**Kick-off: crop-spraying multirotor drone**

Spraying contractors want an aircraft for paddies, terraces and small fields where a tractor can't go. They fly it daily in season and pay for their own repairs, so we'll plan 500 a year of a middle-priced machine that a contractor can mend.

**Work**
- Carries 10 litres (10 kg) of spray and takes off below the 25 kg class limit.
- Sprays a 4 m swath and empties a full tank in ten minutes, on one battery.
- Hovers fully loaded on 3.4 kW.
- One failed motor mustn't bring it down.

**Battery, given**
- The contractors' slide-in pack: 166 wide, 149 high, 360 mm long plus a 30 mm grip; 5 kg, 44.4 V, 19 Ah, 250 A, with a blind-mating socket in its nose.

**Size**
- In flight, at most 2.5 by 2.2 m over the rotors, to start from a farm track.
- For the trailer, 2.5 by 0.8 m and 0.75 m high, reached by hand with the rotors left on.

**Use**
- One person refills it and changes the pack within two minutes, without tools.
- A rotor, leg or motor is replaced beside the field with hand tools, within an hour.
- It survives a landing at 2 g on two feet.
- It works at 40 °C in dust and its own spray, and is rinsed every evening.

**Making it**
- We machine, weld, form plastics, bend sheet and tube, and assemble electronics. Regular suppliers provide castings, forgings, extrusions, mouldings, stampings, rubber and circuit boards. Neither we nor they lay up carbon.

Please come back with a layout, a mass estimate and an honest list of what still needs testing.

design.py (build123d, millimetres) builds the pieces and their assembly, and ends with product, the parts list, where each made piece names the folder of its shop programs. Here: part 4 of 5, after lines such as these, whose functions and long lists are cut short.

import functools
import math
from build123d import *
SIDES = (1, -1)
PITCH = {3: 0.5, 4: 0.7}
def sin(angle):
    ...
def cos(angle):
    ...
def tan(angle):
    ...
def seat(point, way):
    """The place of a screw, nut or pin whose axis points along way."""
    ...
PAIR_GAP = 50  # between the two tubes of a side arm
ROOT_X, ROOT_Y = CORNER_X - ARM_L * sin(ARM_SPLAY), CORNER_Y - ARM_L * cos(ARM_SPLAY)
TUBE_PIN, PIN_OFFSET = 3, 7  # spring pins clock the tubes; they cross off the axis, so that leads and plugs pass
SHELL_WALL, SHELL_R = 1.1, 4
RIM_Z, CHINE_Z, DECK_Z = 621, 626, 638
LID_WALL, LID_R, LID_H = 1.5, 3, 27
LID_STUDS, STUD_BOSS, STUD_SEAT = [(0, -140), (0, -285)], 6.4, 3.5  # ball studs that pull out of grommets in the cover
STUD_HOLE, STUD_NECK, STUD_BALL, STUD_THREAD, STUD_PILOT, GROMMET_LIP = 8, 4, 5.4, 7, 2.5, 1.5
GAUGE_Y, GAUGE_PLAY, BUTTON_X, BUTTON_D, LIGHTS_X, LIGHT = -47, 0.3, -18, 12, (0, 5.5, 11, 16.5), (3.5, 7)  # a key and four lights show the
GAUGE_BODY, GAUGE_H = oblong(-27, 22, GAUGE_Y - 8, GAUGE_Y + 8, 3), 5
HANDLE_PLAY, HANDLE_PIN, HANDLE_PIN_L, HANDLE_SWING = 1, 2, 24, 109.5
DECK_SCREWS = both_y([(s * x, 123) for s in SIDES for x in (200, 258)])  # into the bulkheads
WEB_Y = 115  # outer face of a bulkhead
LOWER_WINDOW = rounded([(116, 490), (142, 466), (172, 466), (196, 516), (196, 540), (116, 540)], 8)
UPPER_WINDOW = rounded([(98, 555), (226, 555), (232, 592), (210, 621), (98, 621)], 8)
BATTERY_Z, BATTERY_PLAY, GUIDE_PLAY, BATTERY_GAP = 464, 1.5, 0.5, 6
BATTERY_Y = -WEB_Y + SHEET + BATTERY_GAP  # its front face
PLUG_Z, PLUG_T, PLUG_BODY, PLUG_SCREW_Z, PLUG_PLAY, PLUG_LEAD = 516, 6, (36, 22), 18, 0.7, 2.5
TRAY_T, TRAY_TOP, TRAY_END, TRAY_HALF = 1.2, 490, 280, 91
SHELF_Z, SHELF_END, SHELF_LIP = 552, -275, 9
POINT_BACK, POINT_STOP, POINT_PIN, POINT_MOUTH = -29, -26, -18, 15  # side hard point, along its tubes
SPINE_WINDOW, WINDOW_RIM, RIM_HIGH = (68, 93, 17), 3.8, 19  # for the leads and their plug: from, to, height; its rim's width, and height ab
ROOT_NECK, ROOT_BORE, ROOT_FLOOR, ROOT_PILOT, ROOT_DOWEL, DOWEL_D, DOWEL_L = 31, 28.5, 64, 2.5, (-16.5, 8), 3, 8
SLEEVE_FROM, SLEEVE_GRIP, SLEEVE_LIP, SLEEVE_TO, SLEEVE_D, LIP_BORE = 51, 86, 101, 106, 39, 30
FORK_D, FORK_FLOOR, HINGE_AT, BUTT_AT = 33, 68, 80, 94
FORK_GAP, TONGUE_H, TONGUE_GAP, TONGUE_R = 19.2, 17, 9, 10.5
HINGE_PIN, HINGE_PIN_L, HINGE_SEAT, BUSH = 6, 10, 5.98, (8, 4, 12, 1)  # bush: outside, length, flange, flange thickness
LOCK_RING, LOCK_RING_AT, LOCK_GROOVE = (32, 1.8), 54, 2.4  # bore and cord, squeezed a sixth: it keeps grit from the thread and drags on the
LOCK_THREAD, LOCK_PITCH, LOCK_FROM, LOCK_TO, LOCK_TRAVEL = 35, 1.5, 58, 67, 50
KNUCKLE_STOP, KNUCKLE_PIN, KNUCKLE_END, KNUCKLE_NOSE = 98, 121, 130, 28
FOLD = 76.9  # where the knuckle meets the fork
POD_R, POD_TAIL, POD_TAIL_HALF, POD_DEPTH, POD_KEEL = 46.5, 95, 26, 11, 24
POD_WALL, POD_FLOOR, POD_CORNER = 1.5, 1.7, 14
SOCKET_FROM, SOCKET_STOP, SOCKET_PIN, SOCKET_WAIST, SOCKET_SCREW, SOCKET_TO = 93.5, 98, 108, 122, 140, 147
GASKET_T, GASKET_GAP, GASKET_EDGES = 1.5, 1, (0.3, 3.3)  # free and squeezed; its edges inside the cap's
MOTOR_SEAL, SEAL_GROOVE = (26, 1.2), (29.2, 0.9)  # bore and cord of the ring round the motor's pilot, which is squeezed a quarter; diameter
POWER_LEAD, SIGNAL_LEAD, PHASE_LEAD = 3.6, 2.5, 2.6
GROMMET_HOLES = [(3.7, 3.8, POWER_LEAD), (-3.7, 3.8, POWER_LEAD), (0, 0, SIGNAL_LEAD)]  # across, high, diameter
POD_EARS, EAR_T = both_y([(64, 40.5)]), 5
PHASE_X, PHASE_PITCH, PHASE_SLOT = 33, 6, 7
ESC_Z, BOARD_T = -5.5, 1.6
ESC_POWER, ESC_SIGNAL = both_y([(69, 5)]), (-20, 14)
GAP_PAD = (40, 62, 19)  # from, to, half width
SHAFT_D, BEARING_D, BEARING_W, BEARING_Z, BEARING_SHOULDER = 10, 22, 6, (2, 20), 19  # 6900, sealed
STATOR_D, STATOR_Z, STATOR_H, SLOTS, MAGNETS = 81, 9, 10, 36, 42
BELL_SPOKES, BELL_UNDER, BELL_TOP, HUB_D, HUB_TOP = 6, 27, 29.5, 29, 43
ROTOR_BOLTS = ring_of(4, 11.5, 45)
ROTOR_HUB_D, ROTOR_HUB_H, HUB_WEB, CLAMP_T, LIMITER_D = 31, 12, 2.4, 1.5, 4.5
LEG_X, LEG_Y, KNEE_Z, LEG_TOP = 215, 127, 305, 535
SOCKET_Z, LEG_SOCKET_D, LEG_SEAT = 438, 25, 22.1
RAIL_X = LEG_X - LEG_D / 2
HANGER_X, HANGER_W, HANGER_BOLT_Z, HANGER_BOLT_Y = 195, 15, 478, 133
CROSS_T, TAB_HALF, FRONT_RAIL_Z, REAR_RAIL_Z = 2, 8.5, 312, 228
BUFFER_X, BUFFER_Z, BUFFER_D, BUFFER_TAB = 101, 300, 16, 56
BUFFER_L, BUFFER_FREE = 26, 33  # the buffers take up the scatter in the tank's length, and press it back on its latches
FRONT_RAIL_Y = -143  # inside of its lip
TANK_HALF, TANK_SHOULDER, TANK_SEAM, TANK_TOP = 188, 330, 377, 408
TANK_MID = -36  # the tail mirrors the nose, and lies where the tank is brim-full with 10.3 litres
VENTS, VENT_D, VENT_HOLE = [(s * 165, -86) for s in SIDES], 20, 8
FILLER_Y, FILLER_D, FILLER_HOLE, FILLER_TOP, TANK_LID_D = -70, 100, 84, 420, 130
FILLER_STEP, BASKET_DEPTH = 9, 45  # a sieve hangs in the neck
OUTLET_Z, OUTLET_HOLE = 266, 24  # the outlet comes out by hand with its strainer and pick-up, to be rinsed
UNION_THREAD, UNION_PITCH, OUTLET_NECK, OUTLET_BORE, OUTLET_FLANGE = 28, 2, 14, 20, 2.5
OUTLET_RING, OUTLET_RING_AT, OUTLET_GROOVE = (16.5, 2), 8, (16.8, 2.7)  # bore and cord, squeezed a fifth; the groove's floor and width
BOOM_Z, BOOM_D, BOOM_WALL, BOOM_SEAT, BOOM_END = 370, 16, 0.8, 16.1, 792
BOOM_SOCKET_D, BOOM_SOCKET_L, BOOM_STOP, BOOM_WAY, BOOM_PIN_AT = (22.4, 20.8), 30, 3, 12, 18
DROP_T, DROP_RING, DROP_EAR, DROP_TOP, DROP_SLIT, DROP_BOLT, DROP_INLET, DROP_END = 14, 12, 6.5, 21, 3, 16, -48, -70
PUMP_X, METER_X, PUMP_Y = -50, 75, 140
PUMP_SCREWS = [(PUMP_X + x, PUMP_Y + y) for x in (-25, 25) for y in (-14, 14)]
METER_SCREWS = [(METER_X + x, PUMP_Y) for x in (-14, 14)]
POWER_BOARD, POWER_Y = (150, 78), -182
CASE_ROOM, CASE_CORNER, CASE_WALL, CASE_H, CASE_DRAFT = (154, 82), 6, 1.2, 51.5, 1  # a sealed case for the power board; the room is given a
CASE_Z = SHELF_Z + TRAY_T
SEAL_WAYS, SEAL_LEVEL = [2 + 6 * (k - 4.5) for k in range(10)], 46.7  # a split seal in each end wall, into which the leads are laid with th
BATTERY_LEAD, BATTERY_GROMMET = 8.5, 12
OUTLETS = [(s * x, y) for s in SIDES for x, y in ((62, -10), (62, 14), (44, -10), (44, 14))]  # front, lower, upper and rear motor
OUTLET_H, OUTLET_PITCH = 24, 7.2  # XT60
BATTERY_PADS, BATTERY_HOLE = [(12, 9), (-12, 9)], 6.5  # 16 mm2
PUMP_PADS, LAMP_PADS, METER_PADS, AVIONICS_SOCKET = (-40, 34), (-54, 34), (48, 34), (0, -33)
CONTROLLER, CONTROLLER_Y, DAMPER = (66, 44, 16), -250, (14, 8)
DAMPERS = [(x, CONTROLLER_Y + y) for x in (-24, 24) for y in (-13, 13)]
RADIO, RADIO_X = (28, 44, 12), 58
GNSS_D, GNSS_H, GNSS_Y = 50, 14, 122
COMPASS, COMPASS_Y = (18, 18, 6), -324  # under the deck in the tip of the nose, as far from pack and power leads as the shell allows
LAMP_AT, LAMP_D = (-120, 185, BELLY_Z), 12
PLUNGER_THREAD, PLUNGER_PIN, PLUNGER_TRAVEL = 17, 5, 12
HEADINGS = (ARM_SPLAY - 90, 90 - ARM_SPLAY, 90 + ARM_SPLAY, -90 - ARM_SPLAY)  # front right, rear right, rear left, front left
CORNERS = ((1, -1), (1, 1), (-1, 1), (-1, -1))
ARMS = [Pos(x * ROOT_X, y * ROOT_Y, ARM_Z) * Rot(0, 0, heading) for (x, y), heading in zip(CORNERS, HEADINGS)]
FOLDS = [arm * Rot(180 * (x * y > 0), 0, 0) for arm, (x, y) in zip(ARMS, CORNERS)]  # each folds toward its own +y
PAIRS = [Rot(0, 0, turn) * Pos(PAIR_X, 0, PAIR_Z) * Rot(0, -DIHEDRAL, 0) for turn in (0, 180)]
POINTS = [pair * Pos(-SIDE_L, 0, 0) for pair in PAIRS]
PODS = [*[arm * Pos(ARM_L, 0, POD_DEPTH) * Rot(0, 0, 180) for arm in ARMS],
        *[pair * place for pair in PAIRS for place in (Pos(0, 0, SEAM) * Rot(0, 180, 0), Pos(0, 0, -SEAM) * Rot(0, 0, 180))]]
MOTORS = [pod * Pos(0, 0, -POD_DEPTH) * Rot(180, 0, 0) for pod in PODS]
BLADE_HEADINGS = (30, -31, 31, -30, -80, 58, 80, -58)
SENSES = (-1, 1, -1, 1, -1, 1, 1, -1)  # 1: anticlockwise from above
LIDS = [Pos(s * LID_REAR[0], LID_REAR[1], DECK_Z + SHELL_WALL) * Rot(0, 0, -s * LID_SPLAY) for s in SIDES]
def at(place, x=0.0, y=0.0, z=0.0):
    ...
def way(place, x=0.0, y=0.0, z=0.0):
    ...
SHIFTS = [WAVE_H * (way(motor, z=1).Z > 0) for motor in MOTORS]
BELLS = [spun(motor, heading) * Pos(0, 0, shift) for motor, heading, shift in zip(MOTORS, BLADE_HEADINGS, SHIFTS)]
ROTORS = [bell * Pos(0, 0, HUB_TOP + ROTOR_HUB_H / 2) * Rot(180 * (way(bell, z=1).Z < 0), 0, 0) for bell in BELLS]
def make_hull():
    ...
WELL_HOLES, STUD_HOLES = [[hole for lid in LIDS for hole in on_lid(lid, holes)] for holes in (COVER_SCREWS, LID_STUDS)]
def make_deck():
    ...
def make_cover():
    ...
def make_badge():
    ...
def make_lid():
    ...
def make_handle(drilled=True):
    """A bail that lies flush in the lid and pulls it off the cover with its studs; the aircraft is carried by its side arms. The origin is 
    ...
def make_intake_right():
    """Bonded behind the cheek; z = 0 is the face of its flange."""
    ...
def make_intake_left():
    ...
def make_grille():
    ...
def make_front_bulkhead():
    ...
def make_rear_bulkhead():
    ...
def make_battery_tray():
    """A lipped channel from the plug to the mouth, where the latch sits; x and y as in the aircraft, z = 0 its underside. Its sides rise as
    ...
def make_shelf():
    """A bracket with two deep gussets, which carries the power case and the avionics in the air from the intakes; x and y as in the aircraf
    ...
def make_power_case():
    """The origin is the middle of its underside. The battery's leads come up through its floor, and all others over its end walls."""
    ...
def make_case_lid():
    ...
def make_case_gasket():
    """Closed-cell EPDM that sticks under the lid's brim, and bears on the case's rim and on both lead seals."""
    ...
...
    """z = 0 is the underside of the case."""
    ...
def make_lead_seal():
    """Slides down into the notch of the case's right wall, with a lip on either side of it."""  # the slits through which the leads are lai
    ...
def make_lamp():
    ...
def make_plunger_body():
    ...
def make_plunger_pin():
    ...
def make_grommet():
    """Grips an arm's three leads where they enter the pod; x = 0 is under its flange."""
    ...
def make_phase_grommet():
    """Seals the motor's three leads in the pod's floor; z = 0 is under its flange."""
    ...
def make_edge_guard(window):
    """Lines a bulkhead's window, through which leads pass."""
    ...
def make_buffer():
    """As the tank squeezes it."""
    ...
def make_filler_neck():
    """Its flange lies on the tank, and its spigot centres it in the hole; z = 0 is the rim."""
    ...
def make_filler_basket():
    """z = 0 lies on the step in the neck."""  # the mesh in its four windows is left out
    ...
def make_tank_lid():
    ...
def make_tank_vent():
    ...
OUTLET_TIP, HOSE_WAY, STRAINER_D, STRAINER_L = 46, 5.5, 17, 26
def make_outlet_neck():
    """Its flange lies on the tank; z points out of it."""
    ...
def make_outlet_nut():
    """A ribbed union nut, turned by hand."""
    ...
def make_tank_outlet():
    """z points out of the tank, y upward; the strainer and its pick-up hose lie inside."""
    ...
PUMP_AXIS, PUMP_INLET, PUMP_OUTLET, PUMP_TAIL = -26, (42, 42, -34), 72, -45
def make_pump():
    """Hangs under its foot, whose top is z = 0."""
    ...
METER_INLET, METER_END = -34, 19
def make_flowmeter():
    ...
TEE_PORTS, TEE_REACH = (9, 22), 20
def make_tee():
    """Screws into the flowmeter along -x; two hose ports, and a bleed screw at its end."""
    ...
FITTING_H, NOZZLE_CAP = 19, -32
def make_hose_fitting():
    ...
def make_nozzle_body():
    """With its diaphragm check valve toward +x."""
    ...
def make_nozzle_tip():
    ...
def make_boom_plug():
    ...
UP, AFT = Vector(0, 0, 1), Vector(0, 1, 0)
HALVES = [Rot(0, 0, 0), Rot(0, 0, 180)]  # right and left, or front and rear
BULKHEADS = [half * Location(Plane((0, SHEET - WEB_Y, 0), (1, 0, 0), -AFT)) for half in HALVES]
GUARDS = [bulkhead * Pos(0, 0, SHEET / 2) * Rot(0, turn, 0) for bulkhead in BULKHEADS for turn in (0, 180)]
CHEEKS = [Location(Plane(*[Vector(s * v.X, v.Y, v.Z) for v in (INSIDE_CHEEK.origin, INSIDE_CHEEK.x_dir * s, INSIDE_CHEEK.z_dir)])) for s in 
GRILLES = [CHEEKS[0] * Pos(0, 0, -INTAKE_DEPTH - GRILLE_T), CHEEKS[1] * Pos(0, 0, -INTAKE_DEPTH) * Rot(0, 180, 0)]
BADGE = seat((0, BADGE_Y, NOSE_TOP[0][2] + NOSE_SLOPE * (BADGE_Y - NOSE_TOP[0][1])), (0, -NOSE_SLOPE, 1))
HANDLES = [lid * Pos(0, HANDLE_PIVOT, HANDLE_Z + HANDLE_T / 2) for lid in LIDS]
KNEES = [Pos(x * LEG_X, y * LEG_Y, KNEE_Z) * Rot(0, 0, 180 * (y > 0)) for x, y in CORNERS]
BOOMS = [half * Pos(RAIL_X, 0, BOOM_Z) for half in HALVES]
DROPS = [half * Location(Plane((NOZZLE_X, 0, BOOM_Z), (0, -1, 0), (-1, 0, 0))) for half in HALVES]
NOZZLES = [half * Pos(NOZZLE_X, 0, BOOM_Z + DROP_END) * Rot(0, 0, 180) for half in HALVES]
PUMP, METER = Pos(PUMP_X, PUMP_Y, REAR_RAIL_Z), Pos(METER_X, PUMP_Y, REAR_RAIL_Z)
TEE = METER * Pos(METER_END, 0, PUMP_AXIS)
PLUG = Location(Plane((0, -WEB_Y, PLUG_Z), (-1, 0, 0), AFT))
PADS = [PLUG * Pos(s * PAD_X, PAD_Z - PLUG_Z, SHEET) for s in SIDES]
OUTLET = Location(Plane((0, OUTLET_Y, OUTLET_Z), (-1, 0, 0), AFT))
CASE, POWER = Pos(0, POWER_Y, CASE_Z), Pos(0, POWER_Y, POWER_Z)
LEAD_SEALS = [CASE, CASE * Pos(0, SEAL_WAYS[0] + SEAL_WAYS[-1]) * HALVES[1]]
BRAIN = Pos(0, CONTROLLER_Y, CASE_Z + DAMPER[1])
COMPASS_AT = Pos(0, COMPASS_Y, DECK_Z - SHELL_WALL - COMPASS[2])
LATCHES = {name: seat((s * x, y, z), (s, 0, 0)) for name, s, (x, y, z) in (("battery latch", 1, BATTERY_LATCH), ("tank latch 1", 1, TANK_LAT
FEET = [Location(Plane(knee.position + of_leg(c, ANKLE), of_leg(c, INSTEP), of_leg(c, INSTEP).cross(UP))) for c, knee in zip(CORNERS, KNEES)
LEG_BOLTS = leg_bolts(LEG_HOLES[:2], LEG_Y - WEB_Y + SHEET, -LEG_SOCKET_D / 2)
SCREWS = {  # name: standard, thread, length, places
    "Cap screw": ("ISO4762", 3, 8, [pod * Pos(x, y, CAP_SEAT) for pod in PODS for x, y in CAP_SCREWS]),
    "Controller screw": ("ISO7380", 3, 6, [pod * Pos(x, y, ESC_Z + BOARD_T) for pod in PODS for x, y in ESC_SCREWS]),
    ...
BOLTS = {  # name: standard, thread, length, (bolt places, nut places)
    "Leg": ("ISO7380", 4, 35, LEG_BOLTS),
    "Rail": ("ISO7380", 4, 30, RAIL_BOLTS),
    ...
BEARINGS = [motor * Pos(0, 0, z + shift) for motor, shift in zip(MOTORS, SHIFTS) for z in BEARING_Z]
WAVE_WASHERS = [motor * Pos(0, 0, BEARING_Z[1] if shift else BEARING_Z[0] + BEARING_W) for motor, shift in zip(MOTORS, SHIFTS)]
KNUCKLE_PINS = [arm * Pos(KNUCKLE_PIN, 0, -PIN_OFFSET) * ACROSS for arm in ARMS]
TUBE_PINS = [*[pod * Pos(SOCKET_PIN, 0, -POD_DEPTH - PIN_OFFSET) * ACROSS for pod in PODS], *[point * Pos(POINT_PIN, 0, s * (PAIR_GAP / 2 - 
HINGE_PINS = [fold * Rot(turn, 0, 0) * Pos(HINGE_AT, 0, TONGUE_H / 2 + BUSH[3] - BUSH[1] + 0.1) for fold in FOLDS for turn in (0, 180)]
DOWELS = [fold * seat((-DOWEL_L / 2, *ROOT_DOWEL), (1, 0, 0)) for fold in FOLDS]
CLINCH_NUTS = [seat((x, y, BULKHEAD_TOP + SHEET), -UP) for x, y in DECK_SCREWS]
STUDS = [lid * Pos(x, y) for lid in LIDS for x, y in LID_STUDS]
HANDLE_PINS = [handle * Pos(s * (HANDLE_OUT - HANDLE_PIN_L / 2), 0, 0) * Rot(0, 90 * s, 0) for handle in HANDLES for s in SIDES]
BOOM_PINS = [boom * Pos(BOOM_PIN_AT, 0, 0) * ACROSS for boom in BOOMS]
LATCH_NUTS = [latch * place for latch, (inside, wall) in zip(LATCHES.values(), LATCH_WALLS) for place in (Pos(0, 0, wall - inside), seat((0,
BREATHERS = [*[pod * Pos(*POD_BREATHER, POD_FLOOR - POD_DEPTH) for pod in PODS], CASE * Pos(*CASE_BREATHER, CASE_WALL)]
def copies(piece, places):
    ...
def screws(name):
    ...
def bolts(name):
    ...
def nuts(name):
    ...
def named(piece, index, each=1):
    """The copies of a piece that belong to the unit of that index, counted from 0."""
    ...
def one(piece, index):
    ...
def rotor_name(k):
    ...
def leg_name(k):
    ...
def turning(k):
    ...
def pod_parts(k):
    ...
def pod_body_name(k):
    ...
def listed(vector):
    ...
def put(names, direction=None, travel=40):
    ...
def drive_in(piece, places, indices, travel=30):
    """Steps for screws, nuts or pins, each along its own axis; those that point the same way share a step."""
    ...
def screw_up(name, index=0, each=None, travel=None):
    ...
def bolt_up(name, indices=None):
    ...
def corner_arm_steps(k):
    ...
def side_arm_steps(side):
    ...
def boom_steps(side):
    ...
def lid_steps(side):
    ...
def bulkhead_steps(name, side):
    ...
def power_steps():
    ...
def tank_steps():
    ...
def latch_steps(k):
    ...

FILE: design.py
def order_of_assembly():
    outward = [way(half, 1) for half in HALVES]
    return [
        put("Hull-1"),
        *[step for k, hand in enumerate(("right", "left")) for step in (
            {"group": f"intake {hand}", "steps": [put(f"Intake {hand}-1"), put(one("Grille", k), way(CHEEKS[k], z=-1))]},
            {"put": [f"@intake {hand}"], "path": [listed(way(CHEEKS[k], z=-40)), [0, 0, 130]]})],
        put("Lamp-1", -UP),
        {"group": "frame", "steps": [
            bulkhead_steps("Front bulkhead", -1), put("@front bulkhead"), put("Battery plug-1", -AFT), *screw_up("Plug screw"), put("Battery tray-1", AFT), put("Shelf-1", -AFT), *bolt_up("Bulkhead"), put(named("Battery pad", 0, 2), AFT, 10),
            bulkhead_steps("Rear bulkhead", 1), put("@rear bulkhead", AFT, 190),
            put(named("Upper edge guard", 0, 2), -AFT, 6), put(named("Lower edge guard", 0, 2), AFT, 6),
            *[step for k in range(2) for step in ({"group": f"point {k + 1}", "steps": [put(one("Hard point", k)), *drive_in("Dowel", DOWELS, (2 * k, 2 * k + 1), 10)]},
                                                  put(f"@point {k + 1}", outward[k], 80), *screw_up("Wing screw", k, 8))],
            put(named("Hanger", 0) + named("Hanger", 3), -AFT), put(named("Hanger", 1) + named("Hanger", 2), AFT), *bolt_up("Hanger", range(4)),
            put(named("Damper", 0, 4), UP), put("Flight controller-1", UP), put("Radio-1", UP),
            power_steps(), put("@power", UP, 100), *screw_up("Shelf screw")]},
        put("@frame", UP, 220), *bolt_up("Belly"),
        *[step for k in range(4) for step in (put(one("Fold root", k), way(ARMS[k], 1), 90), *screw_up("Root screw", k, 4))],
        put(named("Leg socket", 0, 4), -UP, 100),
        *[step for k in range(4) for step in ({"group": f"leg {k + 1}", "steps": [put(leg_name(k)), put(one("Foot", k), way(FEET[k], 1)), *bolt_up("Foot", [k])]}, put(f"@leg {k + 1}", -UP, 100))],
        put(named("Leg nut", 0, 8), UP, 150), *drive_in("Leg bolt", LEG_BOLTS[0], range(8), 36),
        put("Side rail right-1", outward[1]), put("Side rail left-1", outward[0]), *bolt_up("Rail"), *bolt_up("Hanger", range(4, 8)),
        {"group": "front rail", "steps": [put("Front rail-1"), put(named("Buffer", 0, 2), AFT), *screw_up("Buffer screw")]}, put("@front rail", -UP),
        {"group": "pump", "steps": [put("Rear rail-1"), put("Pump-1", -UP), {"group": "meter", "steps": [put("Flowmeter-1"), put("Tee-1", outward[0])]}, put("@meter", -UP), *screw_up("Pump screw")]},
        put("@pump", -UP), *bolt_up("Cross"),
        *boom_steps(0), *boom_steps(1), *side_arm_steps(0), *side_arm_steps(1), *[step for k in range(4) for step in corner_arm_steps(k)],
        {"group": "deck", "steps": [put("Deck-1"), put(named("Anchor nut", 0, 4), -UP), put("Compass-1", -UP), put("Satellite receiver-1", UP)]}, put("@deck", UP), *screw_up("Deck screw"),
        {"group": "cover", "steps": [put("Cover-1"), put(named("Lid grommet", 0, 4), UP, 10), put("Badge-1", UP)]}, put("@cover", UP), *screw_up("Cover screw"), *lid_steps(0), *lid_steps(1),
        *latch_steps(0), *latch_steps(1), *latch_steps(2), tank_steps(),
        {**put("@tank", AFT, 380), "aside": {one("Plunger pin", k + 1): [s * PLUNGER_TRAVEL, 0, 0] for k, s in enumerate(SIDES)}},
        {**put("Battery-1", AFT, 400), "aside": {"Plunger pin-1": [PLUNGER_TRAVEL, 0, 0]}},
        *[step for k in range(8) for step in ({"group": f"rotor {k + 1}", "steps": [put(rotor_name(k)), put(named("Limiter", k, 4), way(BELLS[k], z=1), 14)]},
                                              put(f"@rotor {k + 1}", way(BELLS[k], z=1), 20), put(one("Rotor clamp", k), way(BELLS[k], z=1), 20), *screw_up("Rotor screw", k, 4))]]


def joins():
    tubes = [*[one("Corner tube", k) for k in range(4)], *[one("Side tube", k) for k in range(4)]]
    roots = [*[one("Knuckle", k) for k in range(4)], *[one("Hard point", k // 2) for k in range(4)]]
    root_pins = [*named("Knuckle pin", 0, 4), *named("Tube pin", 2, 4)]
    glued = [("Intake right-1", "Hull-1"), ("Intake left-1", "Hull-1"), ("Grille-1", "Intake right-1"), ("Grille-2", "Intake left-1"), ("Badge-1", "Cover-1"), ("Lamp-1", "Hull-1"),
             ("Compass-1", "Deck-1"), ("Case gasket-1", "Case lid-1"), ("Breather-9", "Power case-1"), *[(one("Gauge", k), one("Lid", k)) for k in range(2)],
             *[(one("Corner tube", k), one("Knuckle", k)) for k in range(4)],
             ("Satellite receiver-1", "Deck-1"), ("Radio-1", "Shelf-1"), *[(nut, "Deck-1") for nut in named("Anchor nut", 0, 4)], *[(pad, "Front bulkhead-1") for pad in named("Battery pad", 0, 2)],
             *[(pad, other) for pad in named("Damper", 0, 4) for other in ("Shelf-1", "Flight controller-1")], *[(one("Boom", k), one("Boom socket", k)) for k in range(2)]]
    pressed = [*[(one(piece, k), one(seat_piece, k // 2)) for k in range(8) for piece, seat_piece in (("Hinge pin", "Fold root"), ("Hinge bush", "Knuckle"))],
               *[(one(piece, k), one(seat_piece, k // 2)) for k in range(4) for piece, seat_piece in (("Handle pin", "Handle"), ("Dowel", "Hard point"))],
               *[(one(piece, k), one(seat_piece, k)) for k in range(2) for piece, seat_piece in (("Boom pin", "Boom socket"), ("Boom plug", "Boom"))],
               *[(one("Clinch nut", k), "Rear bulkhead-1" if y > 0 else "Front bulkhead-1") for k, (_, y) in enumerate(DECK_SCREWS)]]
    for k in range(8):
        thrust_ring = named("Bearing outer ring", k, 2)[0 if SHIFTS[k] else 1]
        glued += [(one("Breather", k), one("Pod housing", k)), (one("Stator core", k), one("Motor base", k)), (thrust_ring, one("Motor base", k)), (one("Magnet ring", k), one("Bell", k)), (one("Gap pad", k), one("Pod housing", k)), (one("Pod gasket", k), one("Pod cap", k))]
        pressed += [(root_pins[k], roots[k]), (one("Motor shaft", k), one("Bell", k)), *[(ring, one("Motor shaft", k)) for ring in named("Bearing inner ring", k, 2)],
                    *[(one(piece, k), one("Pod housing", k)) for piece in ("Tube pin", "Grommet", "Phase grommet")], *[(limiter, rotor_name(k)) for limiter in named("Limiter", k, 4)]]
    return [*[[*pair, "glue"] for pair in glued], *[[*pair, "press"] for pair in pressed],
            *[[plug, "Power board-1", "solder"] for plug in named("Motor plug", 0, 8)],  # only the socket is soldered; it is one piece with the lead's plug
            *[[one("Nozzle drop", k), one("Boom", k), "clamp"] for k in range(2)], *[[one("Pod housing", k), tubes[k], "clamp"] for k in range(8)], *[[roots[k], tubes[k], "clamp"] for k in range(4, 8)],
            *[[grommet, "Power case-1", "snap"] for grommet in named("Battery grommet", 0, 2)], ["Filler basket-1", "Filler neck-1", "rests"],
            *[[one("Circlip", k), one("Motor shaft", k), "snap"] for k in range(8)], *[[one("Lid grommet", k), other, "snap"] for k in range(4) for other in ("Cover-1", one("Lid stud", k))],
            *[[fitting, "Tank-1", "weld"] for fitting in ("Outlet neck-1", "Filler neck-1", *named("Tank vent", 0, 2))]]  # by friction or on a hot plate


def stowed_turn(k):
    """How far a corner rotor is turned to lie along its arm before folding."""
    return round(SENSES[k] * (HEADINGS[k] - BLADE_HEADINGS[k]) % 180, 1)


def joints():
    unlocked = 360 * LOCK_TRAVEL / LOCK_PITCH
    return [
        *[{"name": f"fold {k + 1}", "type": "hinge", "on": "frame", "moves": f"arm {k + 1}", "at": listed(at(fold, HINGE_AT)), "axis": listed(way(fold, z=1)), "range": [0, FOLD],
           "after": {f"lock {k + 1}": unlocked, f"rotor {k + 1}": stowed_turn(k)}} for k, fold in enumerate(FOLDS)],
        *[{"name": f"lock {k + 1}", "type": "screw", "on": f"arm {k + 1}", "moves": f"sleeve {k + 1}", "at": listed(at(arm, SLEEVE_TO)), "axis": listed(way(arm, 1)), "pitch": LOCK_PITCH,
           "range": [0, unlocked], "holds_by": [one("Lock ring", k), one("Lock sleeve", k)],
           "comes_out": True} for k, arm in enumerate(ARMS)],
        *[{"name": f"rotor {k + 1}", "type": "hinge", "on": pod_body_name(k), "moves": f"rotor {k + 1}", "at": listed(at(MOTORS[k], z=STATOR_Z)), "axis": listed(way(ROTORS[k], z=SENSES[k]))} for k in range(8)],
        *[{"name": name, "type": "slide", "on": "frame", "moves": name, "at": listed(latch.position), "axis": listed(way(latch, z=1)), "range": [0, PLUNGER_TRAVEL]} for name, latch in LATCHES.items()],
        {"name": "battery", "type": "slide", "on": "frame", "moves": "battery", "at": [0, 0, BATTERY_Z], "axis": [0, 1, 0], "range": [0, 380], "comes_out": True, "after": {"battery latch": PLUNGER_TRAVEL}},
        {"name": "tank", "type": "slide", "on": "frame", "moves": "tank", "at": [0, 0, TANK_SHOULDER], "axis": [0, 1, 0], "range": [0, 360], "comes_out": True, "after": {"tank latch 1": PLUNGER_TRAVEL, "tank latch 2": PLUNGER_TRAVEL}},
        *[{"name": f"handle {k + 1}", "type": "hinge", "on": "frame", "moves": f"handle {k + 1}", "at": listed(handle.position), "axis": listed(way(handle, 1)), "range": [0, HANDLE_SWING], "holds_by": "hand"} for k, handle in enumerate(HANDLES)]]


def stops():
    return [*[{"joint": f"fold {k + 1}", "at": end, "between": [one("Knuckle", k), one("Fold root", k)]} for k in range(4) for end in (0, FOLD)],
            *[{"joint": f"lock {k + 1}", "at": 0, "between": [one("Lock sleeve", k), one("Knuckle", k)]} for k in range(4)],
            *[{"joint": f"handle {k + 1}", "at": end, "between": [one("Handle", k), one("Lid", k)]} for k in range(2) for end in (0, HANDLE_SWING)],
            {"joint": "battery", "at": 0, "between": ["Battery-1", "Battery plug-1"]}, {"joint": "tank", "at": 0, "between": ["Tank-1", "Buffer-1"]}]


def bodies():
    return {"frame": [],
            **{f"arm {k + 1}": [one("Knuckle", k), one("Corner tube", k), one("Knuckle pin", k), *named("Hinge bush", k, 2), *pod_parts(k)] for k in range(4)},
            **{f"sleeve {k + 1}": [one("Lock sleeve", k)] for k in range(4)},
            **{f"rotor {k + 1}": turning(k) for k in range(8)},
            **{name: [one("Plunger pin", k)] for k, name in enumerate(LATCHES)}, "battery": ["Battery-1"],
            "tank": ["Tank-1", "Filler neck-1", "Filler basket-1", "Tank lid-1", "Outlet neck-1", "Tank outlet-1", "Outlet ring-1", "Outlet nut-1", *named("Tank vent", 0, 2)],
            **{f"handle {k + 1}": [one("Handle", k), *named("Handle pin", k, 2)] for k in range(2)}}


# ================================================================ Leads and hoses
SUCTION_HOSE, NOZZLE_HOSE = 8, 6
LEAD_BEND = 3.4  # diameters
LANES = (4, -4, 0)  # plus, minus and signal lie side by side in an arm
OUTLET_OF = (0, 3, 7, 4, 2, 1, 6, 5)  # by motor
WAYS_OF = ((3, 2), (7, 6), (4, 1), (8, 5))  # of a lead seal, for plus and minus of each outlet on its side
RED, DARK = "#b01818 rubber", "black rubber"


def lead(diameter, finish, *stretches):
    """A lead that runs straight from corner to corner and bends round each; a stretch is a body's name and its corners."""
    corners = [(body, Vector(point)) for body, *points in stretches for point in points]
    ways = [(b - a).normalized() for (_, a), (_, b) in zip(corners, corners[1:])]
    radius, through = LEAD_BEND * diameter, [(*corners[0], ways[0])]
    for (body, corner), before, after in zip(corners[1:], ways, ways[1:]):
        turn = before.get_angle(after)
        if turn < 3:
            through.append((body, corner, after))
            continue
        inward, steps = (after - before * cos(turn)).normalized(), math.ceil(turn / 45)
        centre = corner - before * radius * tan(turn / 2) + inward * radius
        through += [(body, centre + (before * sin(a) - inward * cos(a)) * radius, before * cos(a) + inward * sin(a)) for a in [turn * k / steps for k in range(steps + 1)]]
    return {"d": diameter, "finish": finish, "through": [[body, [round(v, 2) for v in point], listed(heading)] for body, point, heading in [*through, (*corners[-1], ways[-1])]]}


def seal_way(side, number, x=None):
    """A point in line with one way of a lead seal; without x, where its lead turns aft to the front bulkhead's upper hole."""
    return at(CASE, side * (x or 152 - 4.4 * number), SEAL_WAYS[number], SEAL_LEVEL)


def to_bulkhead(k, core):
    """From a motor's plug, or its socket on the flight controller, to its lane through the front bulkhead's upper hole; and the level at which it turns off to its arm."""
    x, y = OUTLETS[OUTLET_OF[k]]
    side, rank = math.copysign(1, x), OUTLET_OF[k] % 4
    if core == 2:
        start, lane = CONTROLLER_Y + 5 + 4 * rank, 150 - 4.5 * rank
        return [at(BRAIN, side * CONTROLLER[0] / 2, start - CONTROLLER_Y, 11), (side * (96 - 2.5 * rank), start, 572), (side * lane, -170 + 2 * rank, 571)], 571
    pin, number = y + OUTLET_PITCH * (0.5 - core), WAYS_OF[rank][core]
    return [at(POWER, x, pin, BOARD_T + OUTLET_H), at(CASE, x, pin, SEAL_LEVEL), seal_way(side, number, 68 if rank > 1 else 76), seal_way(side, number)], 576 + 7.5 * rank + 3.8 * core


def motor_lead(k, core):
    pod, across = PODS[k], LANES[core]
    path, level = to_bulkhead(k, core)
    x, _, _ = path[-1]
    if k < 4:
        turn = at(ARMS[k], across * math.copysign(1, x * way(ARMS[k], y=1).X) + sum(SPINE_WINDOW[:2]) / 2 - ROOT_Y, -across)
        path += [(x, turn.Y, level), (math.copysign(265, x), turn.Y, turn.Z), turn, at(ARMS[k], 10, -across)]
    else:
        point, upper = POINTS[(k - 4) // 2], k % 2 == 0
        y, z = (across, PAIR_GAP / 2) if upper else (-across, -PAIR_GAP / 2)
        bends = [(-66, y, z + 20), (-38, y, z)] if upper else [(-46, y - math.copysign(17, x), 56), (-46, y, z)]
        path += [(x, at(point, *bends[0]).Y, level), *[at(point, *p) for p in bends], at(point, 30, y, z)]
    hole_y, hole_z, diameter = GROMMET_HOLES[core]
    inside = [(190, across, -POD_DEPTH), (128, across, -POD_DEPTH), (104, hole_y, hole_z - POD_DEPTH), (90, hole_y, hole_z - POD_DEPTH)]
    if core < 2:
        pad_x, pad_y = ESC_POWER[core]
        lying = ESC_Z + BOARD_T + POWER_LEAD / 2
        inside += [(79, pad_y, lying), (pad_x, pad_y, lying)]
    else:
        inside += [(75, 0, 5), (10, 0, 5), (*ESC_SIGNAL, 5), (*ESC_SIGNAL, ESC_Z + BOARD_T)]
    return lead(diameter, DARK if core else RED, ("frame", *path), (pod_body_name(k), *[at(pod, *p) for p in inside]))


def to_power_board(lane, number, inside, pads):
    """Forward through a lower hole of the rear bulkhead, up beside the battery, through an upper hole of the front one and a way of the lead seal, and down into a socket."""
    side = math.copysign(1, lane)
    turn = seal_way(side, number)
    return [(lane, 138.5, 510), (lane, 90, 510), (turn.X, 30, 510), (turn.X, -70, turn.Z), turn, seal_way(side, number, inside), at(CASE, *pads, SEAL_LEVEL), at(POWER, *pads, BOARD_T + 6)]


def to_controller(lane, x):
    """Forward under the deck, over the power case, and down into the flight controller."""
    return [(lane, -20, 615), (lane, -135, 615), (x, CONTROLLER_Y, 615), at(BRAIN, x, 0, CONTROLLER[2])]


def up_the_leg(side):
    """Behind a rear leg, clear of the tank's way out, and in at the leg's port."""
    return [(side * 196, 176, 205), (side * 214, 143, 322), (side * 212, 142, 420), (side * 203, 138.5, 445), (side * 203, 138.5, 505)]


def cables():
    coil_end, outlet, compass = -POD_DEPTH - STATOR_Z + COIL_OVER, at(OUTLET, z=OUTLET_TIP), at(COMPASS_AT, 0, COMPASS[1] / 2, COMPASS[2] / 2)
    feed, sense = at(BRAIN, 22, 7, CONTROLLER[2]), at(PLUG, 0, 7, -PLUG_TAIL)
    inlet, lamp, socket = at(PUMP, *PUMP_INLET), Vector(LAMP_AT) + UP * 16, at(POWER, *AVIONICS_SOCKET, BOARD_T)
    ports = [at(TEE, x, -TEE_REACH) for x in reversed(TEE_PORTS)]
    fittings = [at(drop, 0, DROP_INLET, DROP_T / 2 + FITTING_H) for drop in DROPS]
    radio, receiver = Vector(RADIO_X, CONTROLLER_Y - 12, CASE_Z + RADIO[2]), Vector(0, GNSS_Y - GNSS_D / 2, DECK_Z + 5)
    return [
        *[motor_lead(k, core) for k in range(8) for core in range(3)],
        *[lead(PHASE_LEAD, DARK, (pod_body_name(k), at(pod, PHASE_X, n * PHASE_PITCH, ESC_Z), at(pod, PHASE_X, n * PHASE_PITCH, coil_end))) for k, pod in enumerate(PODS) for n in (-1, 0, 1)],
        *[lead(BATTERY_LEAD, finish, ("frame", at(PLUG, -x, 0, -PLUG_TAIL), (x, POWER_Y + y, PLUG_Z), at(POWER, x, y))) for (x, y), finish in zip(BATTERY_PADS, (RED, DARK))],
        lead(POWER_LEAD, DARK, ("frame", socket, at(CASE, *AVIONICS_SOCKET, SEAL_LEVEL), seal_way(1, 0, 30), seal_way(1, 0, 96), *[(x, feed.Y, CASE_Z + SEAL_LEVEL) for x in (96, feed.X)], feed)),
        lead(SIGNAL_LEAD, DARK, ("frame", sense, (0, -205, sense.Z), (0, CONTROLLER_Y, 545), BRAIN.position)),
        lead(SIGNAL_LEAD, DARK, ("frame", radio, radio + UP * 9.5, (CONTROLLER[0] / 2, radio.Y, radio.Z + 9.5))),
        lead(SIGNAL_LEAD, DARK, ("frame", receiver, (0, 72, receiver.Z), (102, 62, receiver.Z), (102, 30, 615), *to_controller(102, 0))),
        lead(SIGNAL_LEAD, DARK, ("frame", compass, compass + AFT * 20, at(BRAIN, 0, -13, 45), at(BRAIN, 0, -13, CONTROLLER[2]))),
        *[lead(SIGNAL_LEAD, DARK, ("frame", at(lid, -s * 14, GAUGE_Y - 5, LID_H - LID_WALL - GAUGE_H), at(lid, -s * 14, GAUGE_Y - 10, 615 - lid.position.Z), *to_controller(s * 107, s * 10))) for s, lid in zip(SIDES, LIDS)],
        lead(POWER_LEAD, DARK, ("frame", lamp, (lamp.X, lamp.Y, 510), *to_power_board(-130, 9, 70, LAMP_PADS))),
        lead(POWER_LEAD, DARK, ("frame", at(PUMP, PUMP_TAIL, 0, PUMP_AXIS), at(PUMP, PUMP_TAIL - 30, 0, PUMP_AXIS), *up_the_leg(-1), *to_power_board(-160, 0, 30, PUMP_PADS))),
        lead(POWER_LEAD, DARK, ("frame", at(METER, 0, 13, -22), at(METER, 0, 36, -22), *up_the_leg(1), *to_power_board(160, 9, 68, METER_PADS))),
        lead(SUCTION_HOSE, "#b4b4b0 plastic", ("tank", outlet), ("frame", (0, inlet.Y + 30, OUTLET_Z), inlet + AFT * 30, inlet)),
        lead(SUCTION_HOSE, "#b4b4b0 plastic", ("frame", at(PUMP, PUMP_OUTLET, 0, PUMP_AXIS), at(METER, METER_INLET, 0, PUMP_AXIS))),
        *[lead(NOZZLE_HOSE, "#b4b4b0 plastic", ("frame", port, port - AFT * 36, *under, (s * 239, 0, 271), (s * 480, 0, 304), fitting - Vector(s * 50, 0, 0), fitting))
          for s, port, fitting, under in zip(SIDES, ports, fittings, ([], [(-120, 70, 212)]))]]


# ================================================================ The aircraft
def made(folder, material, finish, **more):
    return {"folder": folder, "material": material, "finish": finish, **more}


def bought(name, finish, material, grams, *threads, **more):
    return {"bought": name, "finish": finish, "material": material, "grams": grams, **({"threads": list(threads)} if threads else {}), **more}


def thread(male, diameter, pitch, start, end):
    return {"male": male, "d": diameter, "pitch": pitch, "from": list(start), "to": list(end)}


ALLOY, SHEET_ALLOY, CASTING, NYLON, BLADE_PLASTIC, CASE_PLASTIC = "aluminium 6061-T6", "aluminium 5052-H32", "aluminium A380", "PA6-GF30", "PPS-GF40", "PC-ABS V0"
CARBON, BLACK, ANODISED, PALE, BLACK_PLASTIC = "#38393c plastic", "#2a2a2c paint", "#2a2a2c anodised", "#c4c4c4 paint", "#1c1c1e plastic"
MOTOR_KIT = "outrunner motor kit 81 x 10, 36 slots, 42 poles, 110 KV, 44 V 1200 W"
PLUNGER = f"stainless long-stroke index plunger M10x1, pin {PLUNGER_PIN}, travel {PLUNGER_TRAVEL}, no rest position"
STAINLESS, BLACK_STAINLESS = "stainless steel", "blackened stainless steel"
BLACK_SCREWS = ("Rotor screw", "Pair screw", "Pinch screw", "Root screw", "Point screw")  # those that show on black pieces
NOZZLE = "nozzle body M10x1 with diaphragm check valve, 50 mesh screen and flat-fan tip 110-015"  # opens at 0.7 bar; two give 0.6 to 1.2 l/min at 0.8 to 3.1 bar

if __name__ == "__main__":
    assembly = Compound(children=[
        Location() * make_hull(),  # Hull-1
        Location() * make_deck(),  # Deck-1
        Location() * make_cover(),  # Cover-1
        BADGE * make_badge(),  # Badge-1
        *copies(make_lid(), LIDS),  # Lid
        *copies(make_handle(), HANDLES),  # Handle
        *copies(make_spring_pin(HANDLE_PIN, HANDLE_PIN_L), HANDLE_PINS),  # Handle pin
        *copies(make_gauge(), LIDS),  # Gauge
        *copies(make_anchor_nut(), [Pos(x, y, DECK_Z - SHELL_WALL) for x, y in WELL_HOLES]),  # Anchor nut
        *copies(make_clinch_nut(), CLINCH_NUTS),  # Clinch nut
        *copies(make_lid_stud(), [stud * Pos(0, 0, STUD_SEAT) for stud in STUDS]),  # Lid stud
        *copies(make_lid_grommet(), STUDS),  # Lid grommet
        CHEEKS[0] * make_intake_right(),  # Intake right-1
        CHEEKS[1] * make_intake_left(),  # Intake left-1
        *copies(make_grille(), GRILLES),  # Grille
        BULKHEADS[0] * make_front_bulkhead(),  # Front bulkhead-1
        BULKHEADS[1] * make_rear_bulkhead(),  # Rear bulkhead-1
        *copies(make_edge_guard(UPPER_WINDOW), GUARDS[:2]),  # Upper edge guard
        *copies(make_edge_guard(LOWER_WINDOW), GUARDS[2:]),  # Lower edge guard
        *copies(make_hard_point(), POINTS),  # Hard point
        *copies(make_dowel(DOWEL_D, DOWEL_L), DOWELS),  # Dowel
        Pos(0, 0, BATTERY_Z - TRAY_T) * make_battery_tray(),  # Battery tray-1
        Pos(0, 0, SHELF_Z) * make_shelf(),  # Shelf-1
        Pos(0, BATTERY_Y, BATTERY_Z) * make_battery(),  # Battery-1
        PLUG * make_battery_plug(),  # Battery plug-1
        *copies(make_battery_pad(), PADS),  # Battery pad
        POWER * make_power_board(),  # Power board-1
        CASE * make_power_case(),  # Power case-1
        CASE * Pos(0, 0, CASE_H + GASKET_GAP) * make_case_lid(),  # Case lid-1
        CASE * Pos(0, 0, CASE_H + GASKET_GAP - GASKET_T) * make_case_gasket(),  # Case gasket-1
        *copies(make_lead_seal(), LEAD_SEALS),  # Lead seal
        *copies(make_battery_grommet(), [CASE * Pos(x, y) for x, y in BATTERY_PADS]),  # Battery grommet
        *copies(make_breather(), BREATHERS),  # Breather

        *copies(make_motor_plug(), [POWER * Pos(x, y, BOARD_T) for x, y in OUTLETS]),  # Motor plug
        BRAIN * make_flight_controller(),  # Flight controller-1
        *copies(make_damper(), [Pos(x, y, CASE_Z) for x, y in DAMPERS]),  # Damper
        Pos(RADIO_X, CONTROLLER_Y, CASE_Z) * make_radio(),  # Radio-1
        Pos(0, GNSS_Y, DECK_Z) * make_satellite_receiver(),  # Satellite receiver-1
        COMPASS_AT * make_compass(),  # Compass-1
        Pos(*LAMP_AT) * make_lamp(),  # Lamp-1
        *copies(make_plunger_body(), LATCHES.values()),  # Plunger body
        *copies(make_plunger_pin(), LATCHES.values()),  # Plunger pin
        *copies(make_thin_nut(), LATCH_NUTS),  # Latch nut
        *copies(make_fold_root(), FOLDS),  # Fold root
        *copies(make_knuckle(), ARMS),  # Knuckle
        *copies(make_lock_sleeve(), ARMS),  # Lock sleeve
        *copies(make_o_ring(*LOCK_RING), [arm * Pos(LOCK_RING_AT, 0, 0) * Rot(0, 90, 0) for arm in ARMS]),  # Lock ring
        *copies(make_dowel(HINGE_PIN, HINGE_PIN_L), HINGE_PINS),  # Hinge pin
        *copies(make_hinge_bush(), [fold * Rot(turn, 0, 0) * Pos(HINGE_AT, 0, TONGUE_H / 2) for fold in FOLDS for turn in (0, 180)]),  # Hinge bush
        *copies(make_corner_tube(), [arm * Pos(KNUCKLE_STOP, 0, 0) for arm in ARMS]),  # Corner tube
        *copies(make_side_tube(), [point * Rot(turn, 0, 0) * Pos(POINT_STOP, 0, -PAIR_GAP / 2) for point in POINTS for turn in (180, 0)]),  # Side tube
        *copies(make_spring_pin(TUBE_PIN, 28), TUBE_PINS),  # Tube pin
        *copies(make_spring_pin(TUBE_PIN, 24), KNUCKLE_PINS),  # Knuckle pin
        *copies(make_pod_housing(), PODS),  # Pod housing
        *copies(make_pod_cap(), PODS),  # Pod cap
        *copies(make_pod_gasket(), [pod * Pos(0, 0, -GASKET_T) for pod in PODS]),  # Pod gasket
        *copies(make_grommet(), [pod * Pos(SOCKET_STOP, 0, -POD_DEPTH) for pod in PODS]),  # Grommet
        *copies(make_phase_grommet(), [pod * Pos(PHASE_X, 0, POD_FLOOR - POD_DEPTH) for pod in PODS]),  # Phase grommet
        *copies(make_pair_spacer(), [pair * Pos(-x, y, 0) for pair in PAIRS for x, y in POD_EARS]),  # Pair spacer
        *copies(make_speed_controller(), [pod * Pos(0, 0, ESC_Z) for pod in PODS]),  # Speed controller
        *copies(make_gap_pad(), [pod * Pos((GAP_PAD[0] + GAP_PAD[1]) / 2, 0, POD_FLOOR - POD_DEPTH) for pod in PODS]),  # Gap pad
        *copies(make_motor_base(), MOTORS),  # Motor base
        *copies(make_o_ring(*MOTOR_SEAL), [motor * Pos(0, 0, -SEAL_GROOVE[1] / 2) for motor in MOTORS]),  # Motor seal
        *copies(make_stator_core(), MOTORS),  # Stator core
        *copies(make_winding(), MOTORS),  # Winding
        *copies(make_magnet_ring(), BELLS),  # Magnet ring
        *copies(make_bell(), BELLS),  # Bell
        *copies(make_motor_shaft(), BELLS),  # Motor shaft
        *copies(make_bearing_inner(), BEARINGS),  # Bearing inner ring
        *copies(make_bearing_outer(), BEARINGS),  # Bearing outer ring
        *copies(make_wave_washer(), WAVE_WASHERS),  # Wave washer
        *copies(make_circlip(), [bell * Pos(0, 0, BEARING_Z[0] - CLIP_T) for bell in BELLS]),  # Circlip
        *copies(make_anticlockwise_rotor(), [rotor for rotor, sense in zip(ROTORS, SENSES) if sense > 0]),  # Anticlockwise rotor
        *copies(make_clockwise_rotor(), [rotor for rotor, sense in zip(ROTORS, SENSES) if sense < 0]),  # Clockwise rotor
        *copies(make_rotor_clamp(), [bell * Pos(0, 0, HUB_TOP + ROTOR_HUB_H) for bell in BELLS]),  # Rotor clamp
        *copies(make_limiter(), [bell * Pos(x, y, HUB_TOP) for bell in BELLS for x, y in ROTOR_BOLTS]),  # Limiter
        *copies(make_leg_a(), KNEES[::2]),  # Leg A
        *copies(make_leg_b(), KNEES[1::2]),  # Leg B
        *copies(make_leg_socket(), [knee * Pos(0, 0, SOCKET_Z - KNEE_Z) for knee in KNEES]),  # Leg socket
        *copies(make_foot(), FEET),  # Foot
        Location(Plane((RAIL_X, 0, 0), AFT, (1, 0, 0))) * make_side_rail_right(),  # Side rail right-1
        Location(Plane((-RAIL_X, 0, 0), -AFT, (-1, 0, 0))) * make_side_rail_left(),  # Side rail left-1
        *copies(make_hanger(), [Location(Plane((x * HANGER_X, y * WEB_Y, 0), (-y, 0, 0), AFT * y)) for x, y in CORNERS]),  # Hanger
        Pos(0, 0, FRONT_RAIL_Z - CROSS_T) * make_front_rail(),  # Front rail-1
        Pos(0, 0, REAR_RAIL_Z) * HALVES[1] * make_rear_rail(),  # Rear rail-1
        *copies(make_buffer(), [seat((s * BUFFER_X, FRONT_RAIL_Y, BUFFER_Z), AFT) for s in SIDES]),  # Buffer
        Location() * make_tank(),  # Tank-1
        Pos(0, FILLER_Y, FILLER_TOP) * make_filler_neck(),  # Filler neck-1
        Pos(0, FILLER_Y, FILLER_TOP - FILLER_STEP) * make_filler_basket(),  # Filler basket-1
        Pos(0, FILLER_Y, FILLER_TOP) * make_tank_lid(),  # Tank lid-1
        OUTLET * make_outlet_neck(),  # Outlet neck-1
        OUTLET * make_tank_outlet(),  # Tank outlet-1
        OUTLET * Pos(0, 0, OUTLET_RING_AT) * make_o_ring(*OUTLET_RING),  # Outlet ring-1
        OUTLET * make_outlet_nut(),  # Outlet nut-1
        *copies(make_tank_vent(), [Pos(x, y, TANK_TOP) for x, y in VENTS]),  # Tank vent
        PUMP * make_pump(),  # Pump-1
        METER * make_flowmeter(),  # Flowmeter-1
        TEE * make_tee(),  # Tee-1
        *copies(make_boom_socket(), BOOMS),  # Boom socket
        *copies(make_boom(), [boom * Pos(BOOM_STOP, 0, 0) for boom in BOOMS]),  # Boom
        *copies(make_spring_pin(TUBE_PIN, 20), BOOM_PINS),  # Boom pin
        *copies(make_boom_plug(), [half * seat((BOOM_END, 0, BOOM_Z), (1, 0, 0)) for half in HALVES]),  # Boom plug
        *copies(make_nozzle_drop(), DROPS),  # Nozzle drop
        *copies(make_hose_fitting(), [drop * Pos(0, DROP_INLET, DROP_T / 2) for drop in DROPS]),  # Hose fitting
        *copies(make_nozzle_body(), NOZZLES),  # Nozzle body
        *copies(make_nozzle_tip(), [nozzle * Pos(0, 0, NOZZLE_CAP) for nozzle in NOZZLES]),  # Nozzle tip
        *screws("Cap screw"),  # Cap screw
        *screws("Controller screw"),  # Controller screw
        *screws("Motor screw"),  # Motor screw
        *screws("Rotor screw"),  # Rotor screw
        *screws("Pair screw"),  # Pair screw
        *screws("Root screw"),  # Root screw
        *screws("Cover screw"),  # Cover screw
        *screws("Deck screw"),  # Deck screw
        *screws("Pinch screw"),  # Pinch screw
        *screws("Wing screw"),  # Wing screw
        *screws("Plug screw"),  # Plug screw
        *screws("Board screw"),  # Board screw
        *screws("Case screw"),  # Case screw
        *screws("Shelf screw"),  # Shelf screw
        *screws("Point screw"),  # Point screw
        *screws("Boom screw"),  # Boom screw
        *screws("Buffer screw"),  # Buffer screw
        *screws("Pump screw"),  # Pump screw
        *bolts("Leg"),  # Leg bolt
        *nuts("Leg"),  # Leg nut
        *bolts("Rail"),  # Rail bolt
        *nuts("Rail"),  # Rail nut
        *bolts("Cross"),  # Cross bolt
        *nuts("Cross"),  # Cross nut
        *bolts("Foot"),  # Foot bolt
        *nuts("Foot"),  # Foot nut
        *bolts("Hanger"),  # Hanger bolt
        *nuts("Hanger"),  # Hanger nut
        *bolts("Belly"),  # Belly bolt
        *nuts("Belly"),  # Belly nut
        *bolts("Bulkhead"),  # Bulkhead bolt
        *nuts("Bulkhead"),  # Bulkhead nut
        *bolts("Drop"),  # Drop bolt
        *nuts("Drop"),  # Drop nut
    ])

    product = {
        "name": "Eight-rotor crop-spraying multirotor, 10 litres",
        "yearly": 500,
        "balances": True,
        "pieces": {
            "Hull": made("hull", "PC-ABS", CARBON),
            "Deck": made("deck", "PC-ABS", "#444548 plastic"),
            "Cover": made("cover", "ASA", "#e4e4e6 plastic"),
            "Badge": made("badge", ALLOY, "#5a5a5e paint"),
            "Lid": made("lid", "ASA", "#2c2f33 plastic"),
            "Handle": made("handle", "ASA", "#35383c plastic"),
            "Intake right": made("intake_right", "ASA", "#4a4b4d plastic"),
            "Intake left": made("intake_left", "ASA", "#4a4b4d plastic"),
            "Grille": made("grille", SHEET_ALLOY, "#08080e paint"),
            "Front bulkhead": made("front_bulkhead", SHEET_ALLOY, ANODISED),
            "Rear bulkhead": made("rear_bulkhead", SHEET_ALLOY, ANODISED),
            "Hard point": made("hard_point", CASTING, BLACK),
            "Battery tray": made("battery_tray", SHEET_ALLOY, "anodised aluminium"),
            "Shelf": made("shelf", SHEET_ALLOY, "anodised aluminium"),
            "Power board": made("power_board", "FR4", "green"),
            "Power case": made("power_case", CASE_PLASTIC, "#55585c plastic"),
            "Case lid": made("case_lid", CASE_PLASTIC, "#55585c plastic"),
            "Case gasket": made("case_gasket", "foam", "black rubber"),
            "Fold root": made("fold_root", ALLOY, ANODISED, threads=[thread(True, LOCK_THREAD, LOCK_PITCH, (LOCK_FROM, 0, 0), (LOCK_TO, 0, 0))]),
            "Knuckle": made("knuckle", ALLOY, ANODISED),
            "Lock sleeve": made("lock_sleeve", ALLOY, ANODISED, threads=[thread(False, LOCK_THREAD, LOCK_PITCH, (LOCK_FROM, 0, 0), (LOCK_TO, 0, 0))]),
            "Corner tube": made("corner_tube", ALLOY, "#3a3a3d paint"),
            "Side tube": made("side_tube", ALLOY, "#3a3a3d paint"),
            "Pod housing": made("pod_housing", CASTING, BLACK),
            "Pod cap": made("pod_cap", "PC-ABS", "#2450c0 paint"),
            "Pod gasket": made("pod_gasket", "foam", "black rubber"),
            "Speed controller": made("speed_controller", "FR4", "green"),
            "Motor base": made("motor_base", ALLOY, ANODISED),
            "Bell": made("bell", ALLOY, ANODISED),
            "Motor shaft": made("motor_shaft", "stainless steel 303", "stainless steel"),
            "Anticlockwise rotor": made("rotor_anticlockwise", BLADE_PLASTIC, "#2b2c2e plastic"),
            "Clockwise rotor": made("rotor_clockwise", BLADE_PLASTIC, "#2b2c2e plastic"),
            "Rotor clamp": made("rotor_clamp", SHEET_ALLOY, ANODISED),
            "Leg A": made("leg_a", ALLOY, PALE),
            "Leg B": made("leg_b", ALLOY, PALE),
            "Leg socket": made("leg_socket", ALLOY, ANODISED),
            "Foot": made("foot", NYLON, "#bcbcbc plastic"),
            "Side rail right": made("side_rail_right", SHEET_ALLOY, PALE),
            "Side rail left": made("side_rail_left", SHEET_ALLOY, PALE),
            "Hanger": made("hanger", SHEET_ALLOY, ANODISED),
            "Front rail": made("front_rail", SHEET_ALLOY, PALE),
            "Rear rail": made("rear_rail", SHEET_ALLOY, PALE),
            "Tank": made("tank", "HDPE", "#c9c8c4 plastic"),
            "Boom socket": made("boom_socket", CASTING, BLACK),
            "Boom": made("boom", ALLOY, ANODISED),
            "Nozzle drop": made("nozzle_drop", "acetal (POM)", BLACK_PLASTIC),
            "Stator core": bought(MOTOR_KIT, "steel", "electrical steel", 92),
            "Winding": bought(MOTOR_KIT, "copper", "copper", 58),
            "Magnet ring": bought(MOTOR_KIT, BLACK, "steel", 66),
            "Bearing inner ring": {"bought": "BEARING 6900"},
            "Bearing outer ring": {"bought": "BEARING 6900"},
            "Wave washer": bought("wave spring washer for bearing 608, 21.6 x 17.8 x 0.3, 30 N", "bright steel", "spring steel", 0.3, flexible=True),
            "Circlip": bought("shaft circlip DIN 471 10 x 1, groove 9.6 x 1.1", "blackened spring steel", "spring steel", 0.4, flexible=True),
            "Gap pad": bought("self-adhesive thermal gap pad 22 x 38 x 4, 3 W/m K", "grey", "silicone", 6),
            "Grommet": bought("cable grommet for a 16 mm hole, with three ways", "black rubber", "rubber EPDM", 1.4),
            "Phase grommet": bought("cable grommet for a 19 x 7 slot, with three ways", "black rubber", "rubber EPDM", 0.5),
            "Limiter": bought("aluminium compression limiter M3 x 12, knurled, for a 4.5 hole", "aluminium", "aluminium", 0.27),
            "Pair spacer": bought("aluminium round spacer M4 x 40, threaded, outside 8", ANODISED, "aluminium", 4, thread(False, 4, PITCH[4], (0, 0, -20), (0, 0, 20))),
            "Tube pin": bought("slotted spring pin ISO 8752 3 x 28, stainless", BLACK_STAINLESS, "stainless spring steel", 0.95, flexible=True),
            "Knuckle pin": bought("slotted spring pin ISO 8752 3 x 24, stainless", BLACK_STAINLESS, "stainless spring steel", 0.8, flexible=True),
            "Boom pin": bought("slotted spring pin ISO 8752 3 x 20, stainless", BLACK_STAINLESS, "stainless spring steel", 0.7, flexible=True),
            "Handle pin": bought("slotted spring pin ISO 8752 2 x 24, stainless", BLACK_STAINLESS, "stainless spring steel", 0.37, flexible=True),
            "Lock ring": {"bought": "ORING 32x1.8"},
            "Motor seal": {"bought": "ORING 26x1.2"},
            "Outlet ring": bought("O-ring 16.5 x 2, FKM", "black rubber", "rubber FKM", 0.3),
            "Breather": bought("self-adhesive vent patch 10, membrane on a polyester backing, IP67", "white plastic", "PET", 0.03),
            "Lead seal": bought("split cable entry seal IP65, ten ways for 3.6 leads, for a 62 x 9.5 notch in a 1.2 wall", "black rubber", "rubber EPDM", 3.6),
            "Battery grommet": bought("cable grommet for a 12 mm hole, bore 8", "black rubber", "rubber EPDM", 0.5),
            "Upper edge guard": bought("U-section edge guard for 1.5 sheet, cut to 370", "black rubber", "rubber EPDM", 2.4),
            "Lower edge guard": bought("U-section edge guard for 1.5 sheet, cut to 259", "black rubber", "rubber EPDM", 1.8),
            "Hinge pin": {"bought": f"ISO2338 {HINGE_PIN}x{HINGE_PIN_L}", "finish": "stainless steel"},
            "Dowel": {"bought": f"ISO2338 {DOWEL_D}x{DOWEL_L}", "finish": "stainless steel"},
            "Hinge bush": bought("flanged plain bush 6 x 8 x 4, flange 12, plastic", "#d8d2a0 plastic", "acetal", 0.2),
            "Anchor nut": bought("bonded anchor nut M4, base 16", "stainless steel", "stainless steel", 2, thread(False, 4, PITCH[4], (0, 0, 0), (0, 0, -6))),
            "Clinch nut": {"bought": "CLINCH M4", "finish": STAINLESS},
            "Lid stud": bought("ball stud 5.4 with a thread-forming screw 3 x 7 for plastics", "stainless steel", "stainless steel", 1.8, thread(True, 3, -1.3, (0, 0, 0), (0, 0, STUD_THREAD))),
            "Lid grommet": bought("push-in grommet for a 5.4 ball stud, 8 mm hole", "black rubber", "rubber EPDM", 0.3),
            "Battery": bought("lithium battery pack 44.4 V 19 Ah, 250 A, IP65, with management board, current sensor, fuse, protection, thermistor and switch", "#222326 plastic", "lithium cells in a PC case", 5000),
            "Battery plug": bought("keyed blind-mate battery connector 60 V 250 A, IP67, with floating contacts, anti-spark contact, data contacts and brass inserts", BLACK_PLASTIC, "PBT", 45,
                                   *[thread(False, 3, PITCH[3], (0, s * PLUG_SCREW_Z, 0), (0, s * PLUG_SCREW_Z, -PLUG_T)) for s in SIDES]),
            "Battery pad": bought("self-adhesive foam pad 30 x 14 x 9, closed cell", "black rubber", "foam", 0.6),
            "Motor plug": bought("XT60 connector, board socket and cable plug, 500 V 30 A, 60 A peak", "#e8b810 plastic", "PA6", 7),
            "Flight controller": bought("flight controller 5 V 3 W with gyros, accelerometers and barometer, in an IP67 case with sealed sockets", BLACK, "aluminium", 70),
            "Damper": bought("self-adhesive damping pad 14 x 14 x 8", "#404040 rubber", "foam", 0.5),
            "Radio": bought("radio receiver 2.4 GHz, 5 V 1 W, with aerials, potted, IP67", BLACK_PLASTIC, "ABS", 15),
            "Satellite receiver": bought("satellite receiver 5 V 0.5 W, in an IP67 case", BLACK_PLASTIC, "ABS", 30),
            "Compass": bought("three-axis compass module 5 V 0.05 W, potted, IP67", BLACK_PLASTIC, "ABS", 4),
            "Gauge": bought("charge gauge 5 V 0.1 W with membrane key and four blue LEDs, potted, IP67, with lead and sealed plug", "#4a68b8 plastic", "PC", 5),
            "Lamp": bought("LED status lamp 5 V 0.5 W, for a 12 mm hole", "#e8e8e0 plastic", "PC", 5),
            "Plunger body": bought(PLUNGER, STAINLESS, STAINLESS, 10, thread(True, 10, 1, (0, 0, -1), (0, 0, -PLUNGER_THREAD))),
            "Plunger pin": bought(PLUNGER, "black", "stainless steel pin with a pa6 knob", 10),
            "Latch nut": {"bought": "ISO4035 M10x1 A2", "finish": STAINLESS},
            "Buffer": bought(f"cellular polyurethane buffer {BUFFER_D} x {BUFFER_FREE} with a tapped M4 insert", "black rubber", "foam", 4, thread(False, 4, PITCH[4], (0, 0, 0), (0, 0, 6))),
            "Filler neck": bought("spin-weld filler neck, buttress thread 100 x 3", "#c9c8c4 plastic", "HDPE", 24, thread(True, FILLER_D, 3, (0, 0, 0), (0, 0, TANK_TOP + 2 - FILLER_TOP))),
            "Tank lid": bought("tank lid with gasket, buttress thread 100 x 3", "#d2d1cd plastic", "PP", 55, thread(False, FILLER_D, 3, (0, 0, TANK_TOP + 2 - FILLER_TOP), (0, 0, 0))),
            "Filler basket": bought("filler basket 30 mesh for a 100 neck", BLACK_PLASTIC, "PP", 10),
            "Outlet neck": bought("spin-weld neck M28x2, bore 20", "#c9c8c4 plastic", "HDPE", 5, thread(True, UNION_THREAD, UNION_PITCH, (0, 0, 2), (0, 0, OUTLET_NECK))),
            "Tank outlet": bought("plug-in tank outlet 20 with weighted pick-up hose, 50 mesh strainer and self-closing coupler, hose 8", "#b4b4b0 plastic", "PP", 15),
            "Outlet nut": bought("ribbed union nut M28x2", BLACK_PLASTIC, "PP", 5, thread(False, UNION_THREAD, UNION_PITCH, (0, 0, 3), (0, 0, OUTLET_NECK + 1))),
            "Tank vent": bought("spin-weld breather with non-return valve, for an 8 mm hole", BLACK_PLASTIC, "HDPE", 2.5),
            "Pump": bought("brushless diaphragm pump 48 V 40 W, 3.5 l/min, 4 bar, FKM, with driver, pressure cut-out, brass inserts and push-in ports 8", BLACK_PLASTIC, "PP", 290, *[thread(False, 4, PITCH[4], (x - PUMP_X, y - PUMP_Y, 0), (x - PUMP_X, y - PUMP_Y, -7)) for x, y in PUMP_SCREWS]),
            "Flowmeter": bought("pulse flowmeter 0.2 to 6 l/min, 5 V, with brass inserts and push-in port 8", BLACK_PLASTIC, "acetal", 35, thread(False, 10, 1, (METER_END, 0, PUMP_AXIS), (METER_END - 9, 0, PUMP_AXIS)),
                                *[thread(False, 4, PITCH[4], (x - METER_X, 0, 0), (x - METER_X, 0, -8)) for x, _ in METER_SCREWS]),
            "Tee": bought("push-in branch tee M10x1 with bleed screw, two ports for 6 mm tube", BLACK_PLASTIC, "acetal", 12, thread(True, 10, 1, (0, 0, 0), (-7, 0, 0))),
            "Hose fitting": bought("push-in fitting M6, 6 mm tube, straight, 10 bar, acetal", BLACK_PLASTIC, "acetal", 3, thread(True, 6, 1, (0, 0, 0), (0, 0, -5))),
            "Nozzle body": bought(NOZZLE, BLACK_PLASTIC, "acetal", 22, thread(True, 10, 1, (0, 0, 0), (0, 0, 7))),
            "Nozzle tip": bought(NOZZLE, BLACK_PLASTIC, "acetal", 9),
            "Boom plug": bought("rubber end plug for round tube 16", "black rubber", "rubber EPDM", 1),
            **{name: {"bought": f"{standard} {'' if standard == 'TAPPING' else 'M'}{size}x{length} A2", "finish": BLACK_STAINLESS if name in BLACK_SCREWS else STAINLESS}
               for name, (standard, size, length, _) in SCREWS.items() if name != "Motor screw"},
            "Motor screw": bought("button head sealing screw M4 x 8, stainless A2, with an O-ring under its head", STAINLESS, STAINLESS, 1.25, thread(True, 4, PITCH[4], (0, 0, 0), (0, 0, -8))),
            **{f"{name} bolt": {"bought": f"{standard} M{size}x{length} A2", "finish": BLACK_STAINLESS if name == "Drop" else STAINLESS} for name, (standard, size, length, _) in BOLTS.items()},
            **{f"{name} nut": {"bought": f"ISO10511 M{size} stainless", "finish": STAINLESS} for name, (_, size, _, _) in BOLTS.items()},
        },
        "bodies": bodies(),
        "joins": joins(),
        "joints": joints(),
        "stops": stops(),
        # 110 KV gives 0.087 N m an ampere: 1.4 N m at 16 A, 2.5 N m at 29 A; 4200 rpm is 25200 degrees a second.
        "drives": [{"joint": f"rotor {k + 1}", "by": [one("Stator core", k), one("Magnet ring", k)], "rated": 1.4, "peak": 2.5, "speed": 25200} for k in range(8)],
        "tools": [{"on": "Tank-1", "at": [0, TANK_MID, 345], "payload_kg": 10}],
        "carries": [{"on": ["Tank-1"], "newtons": 100}],
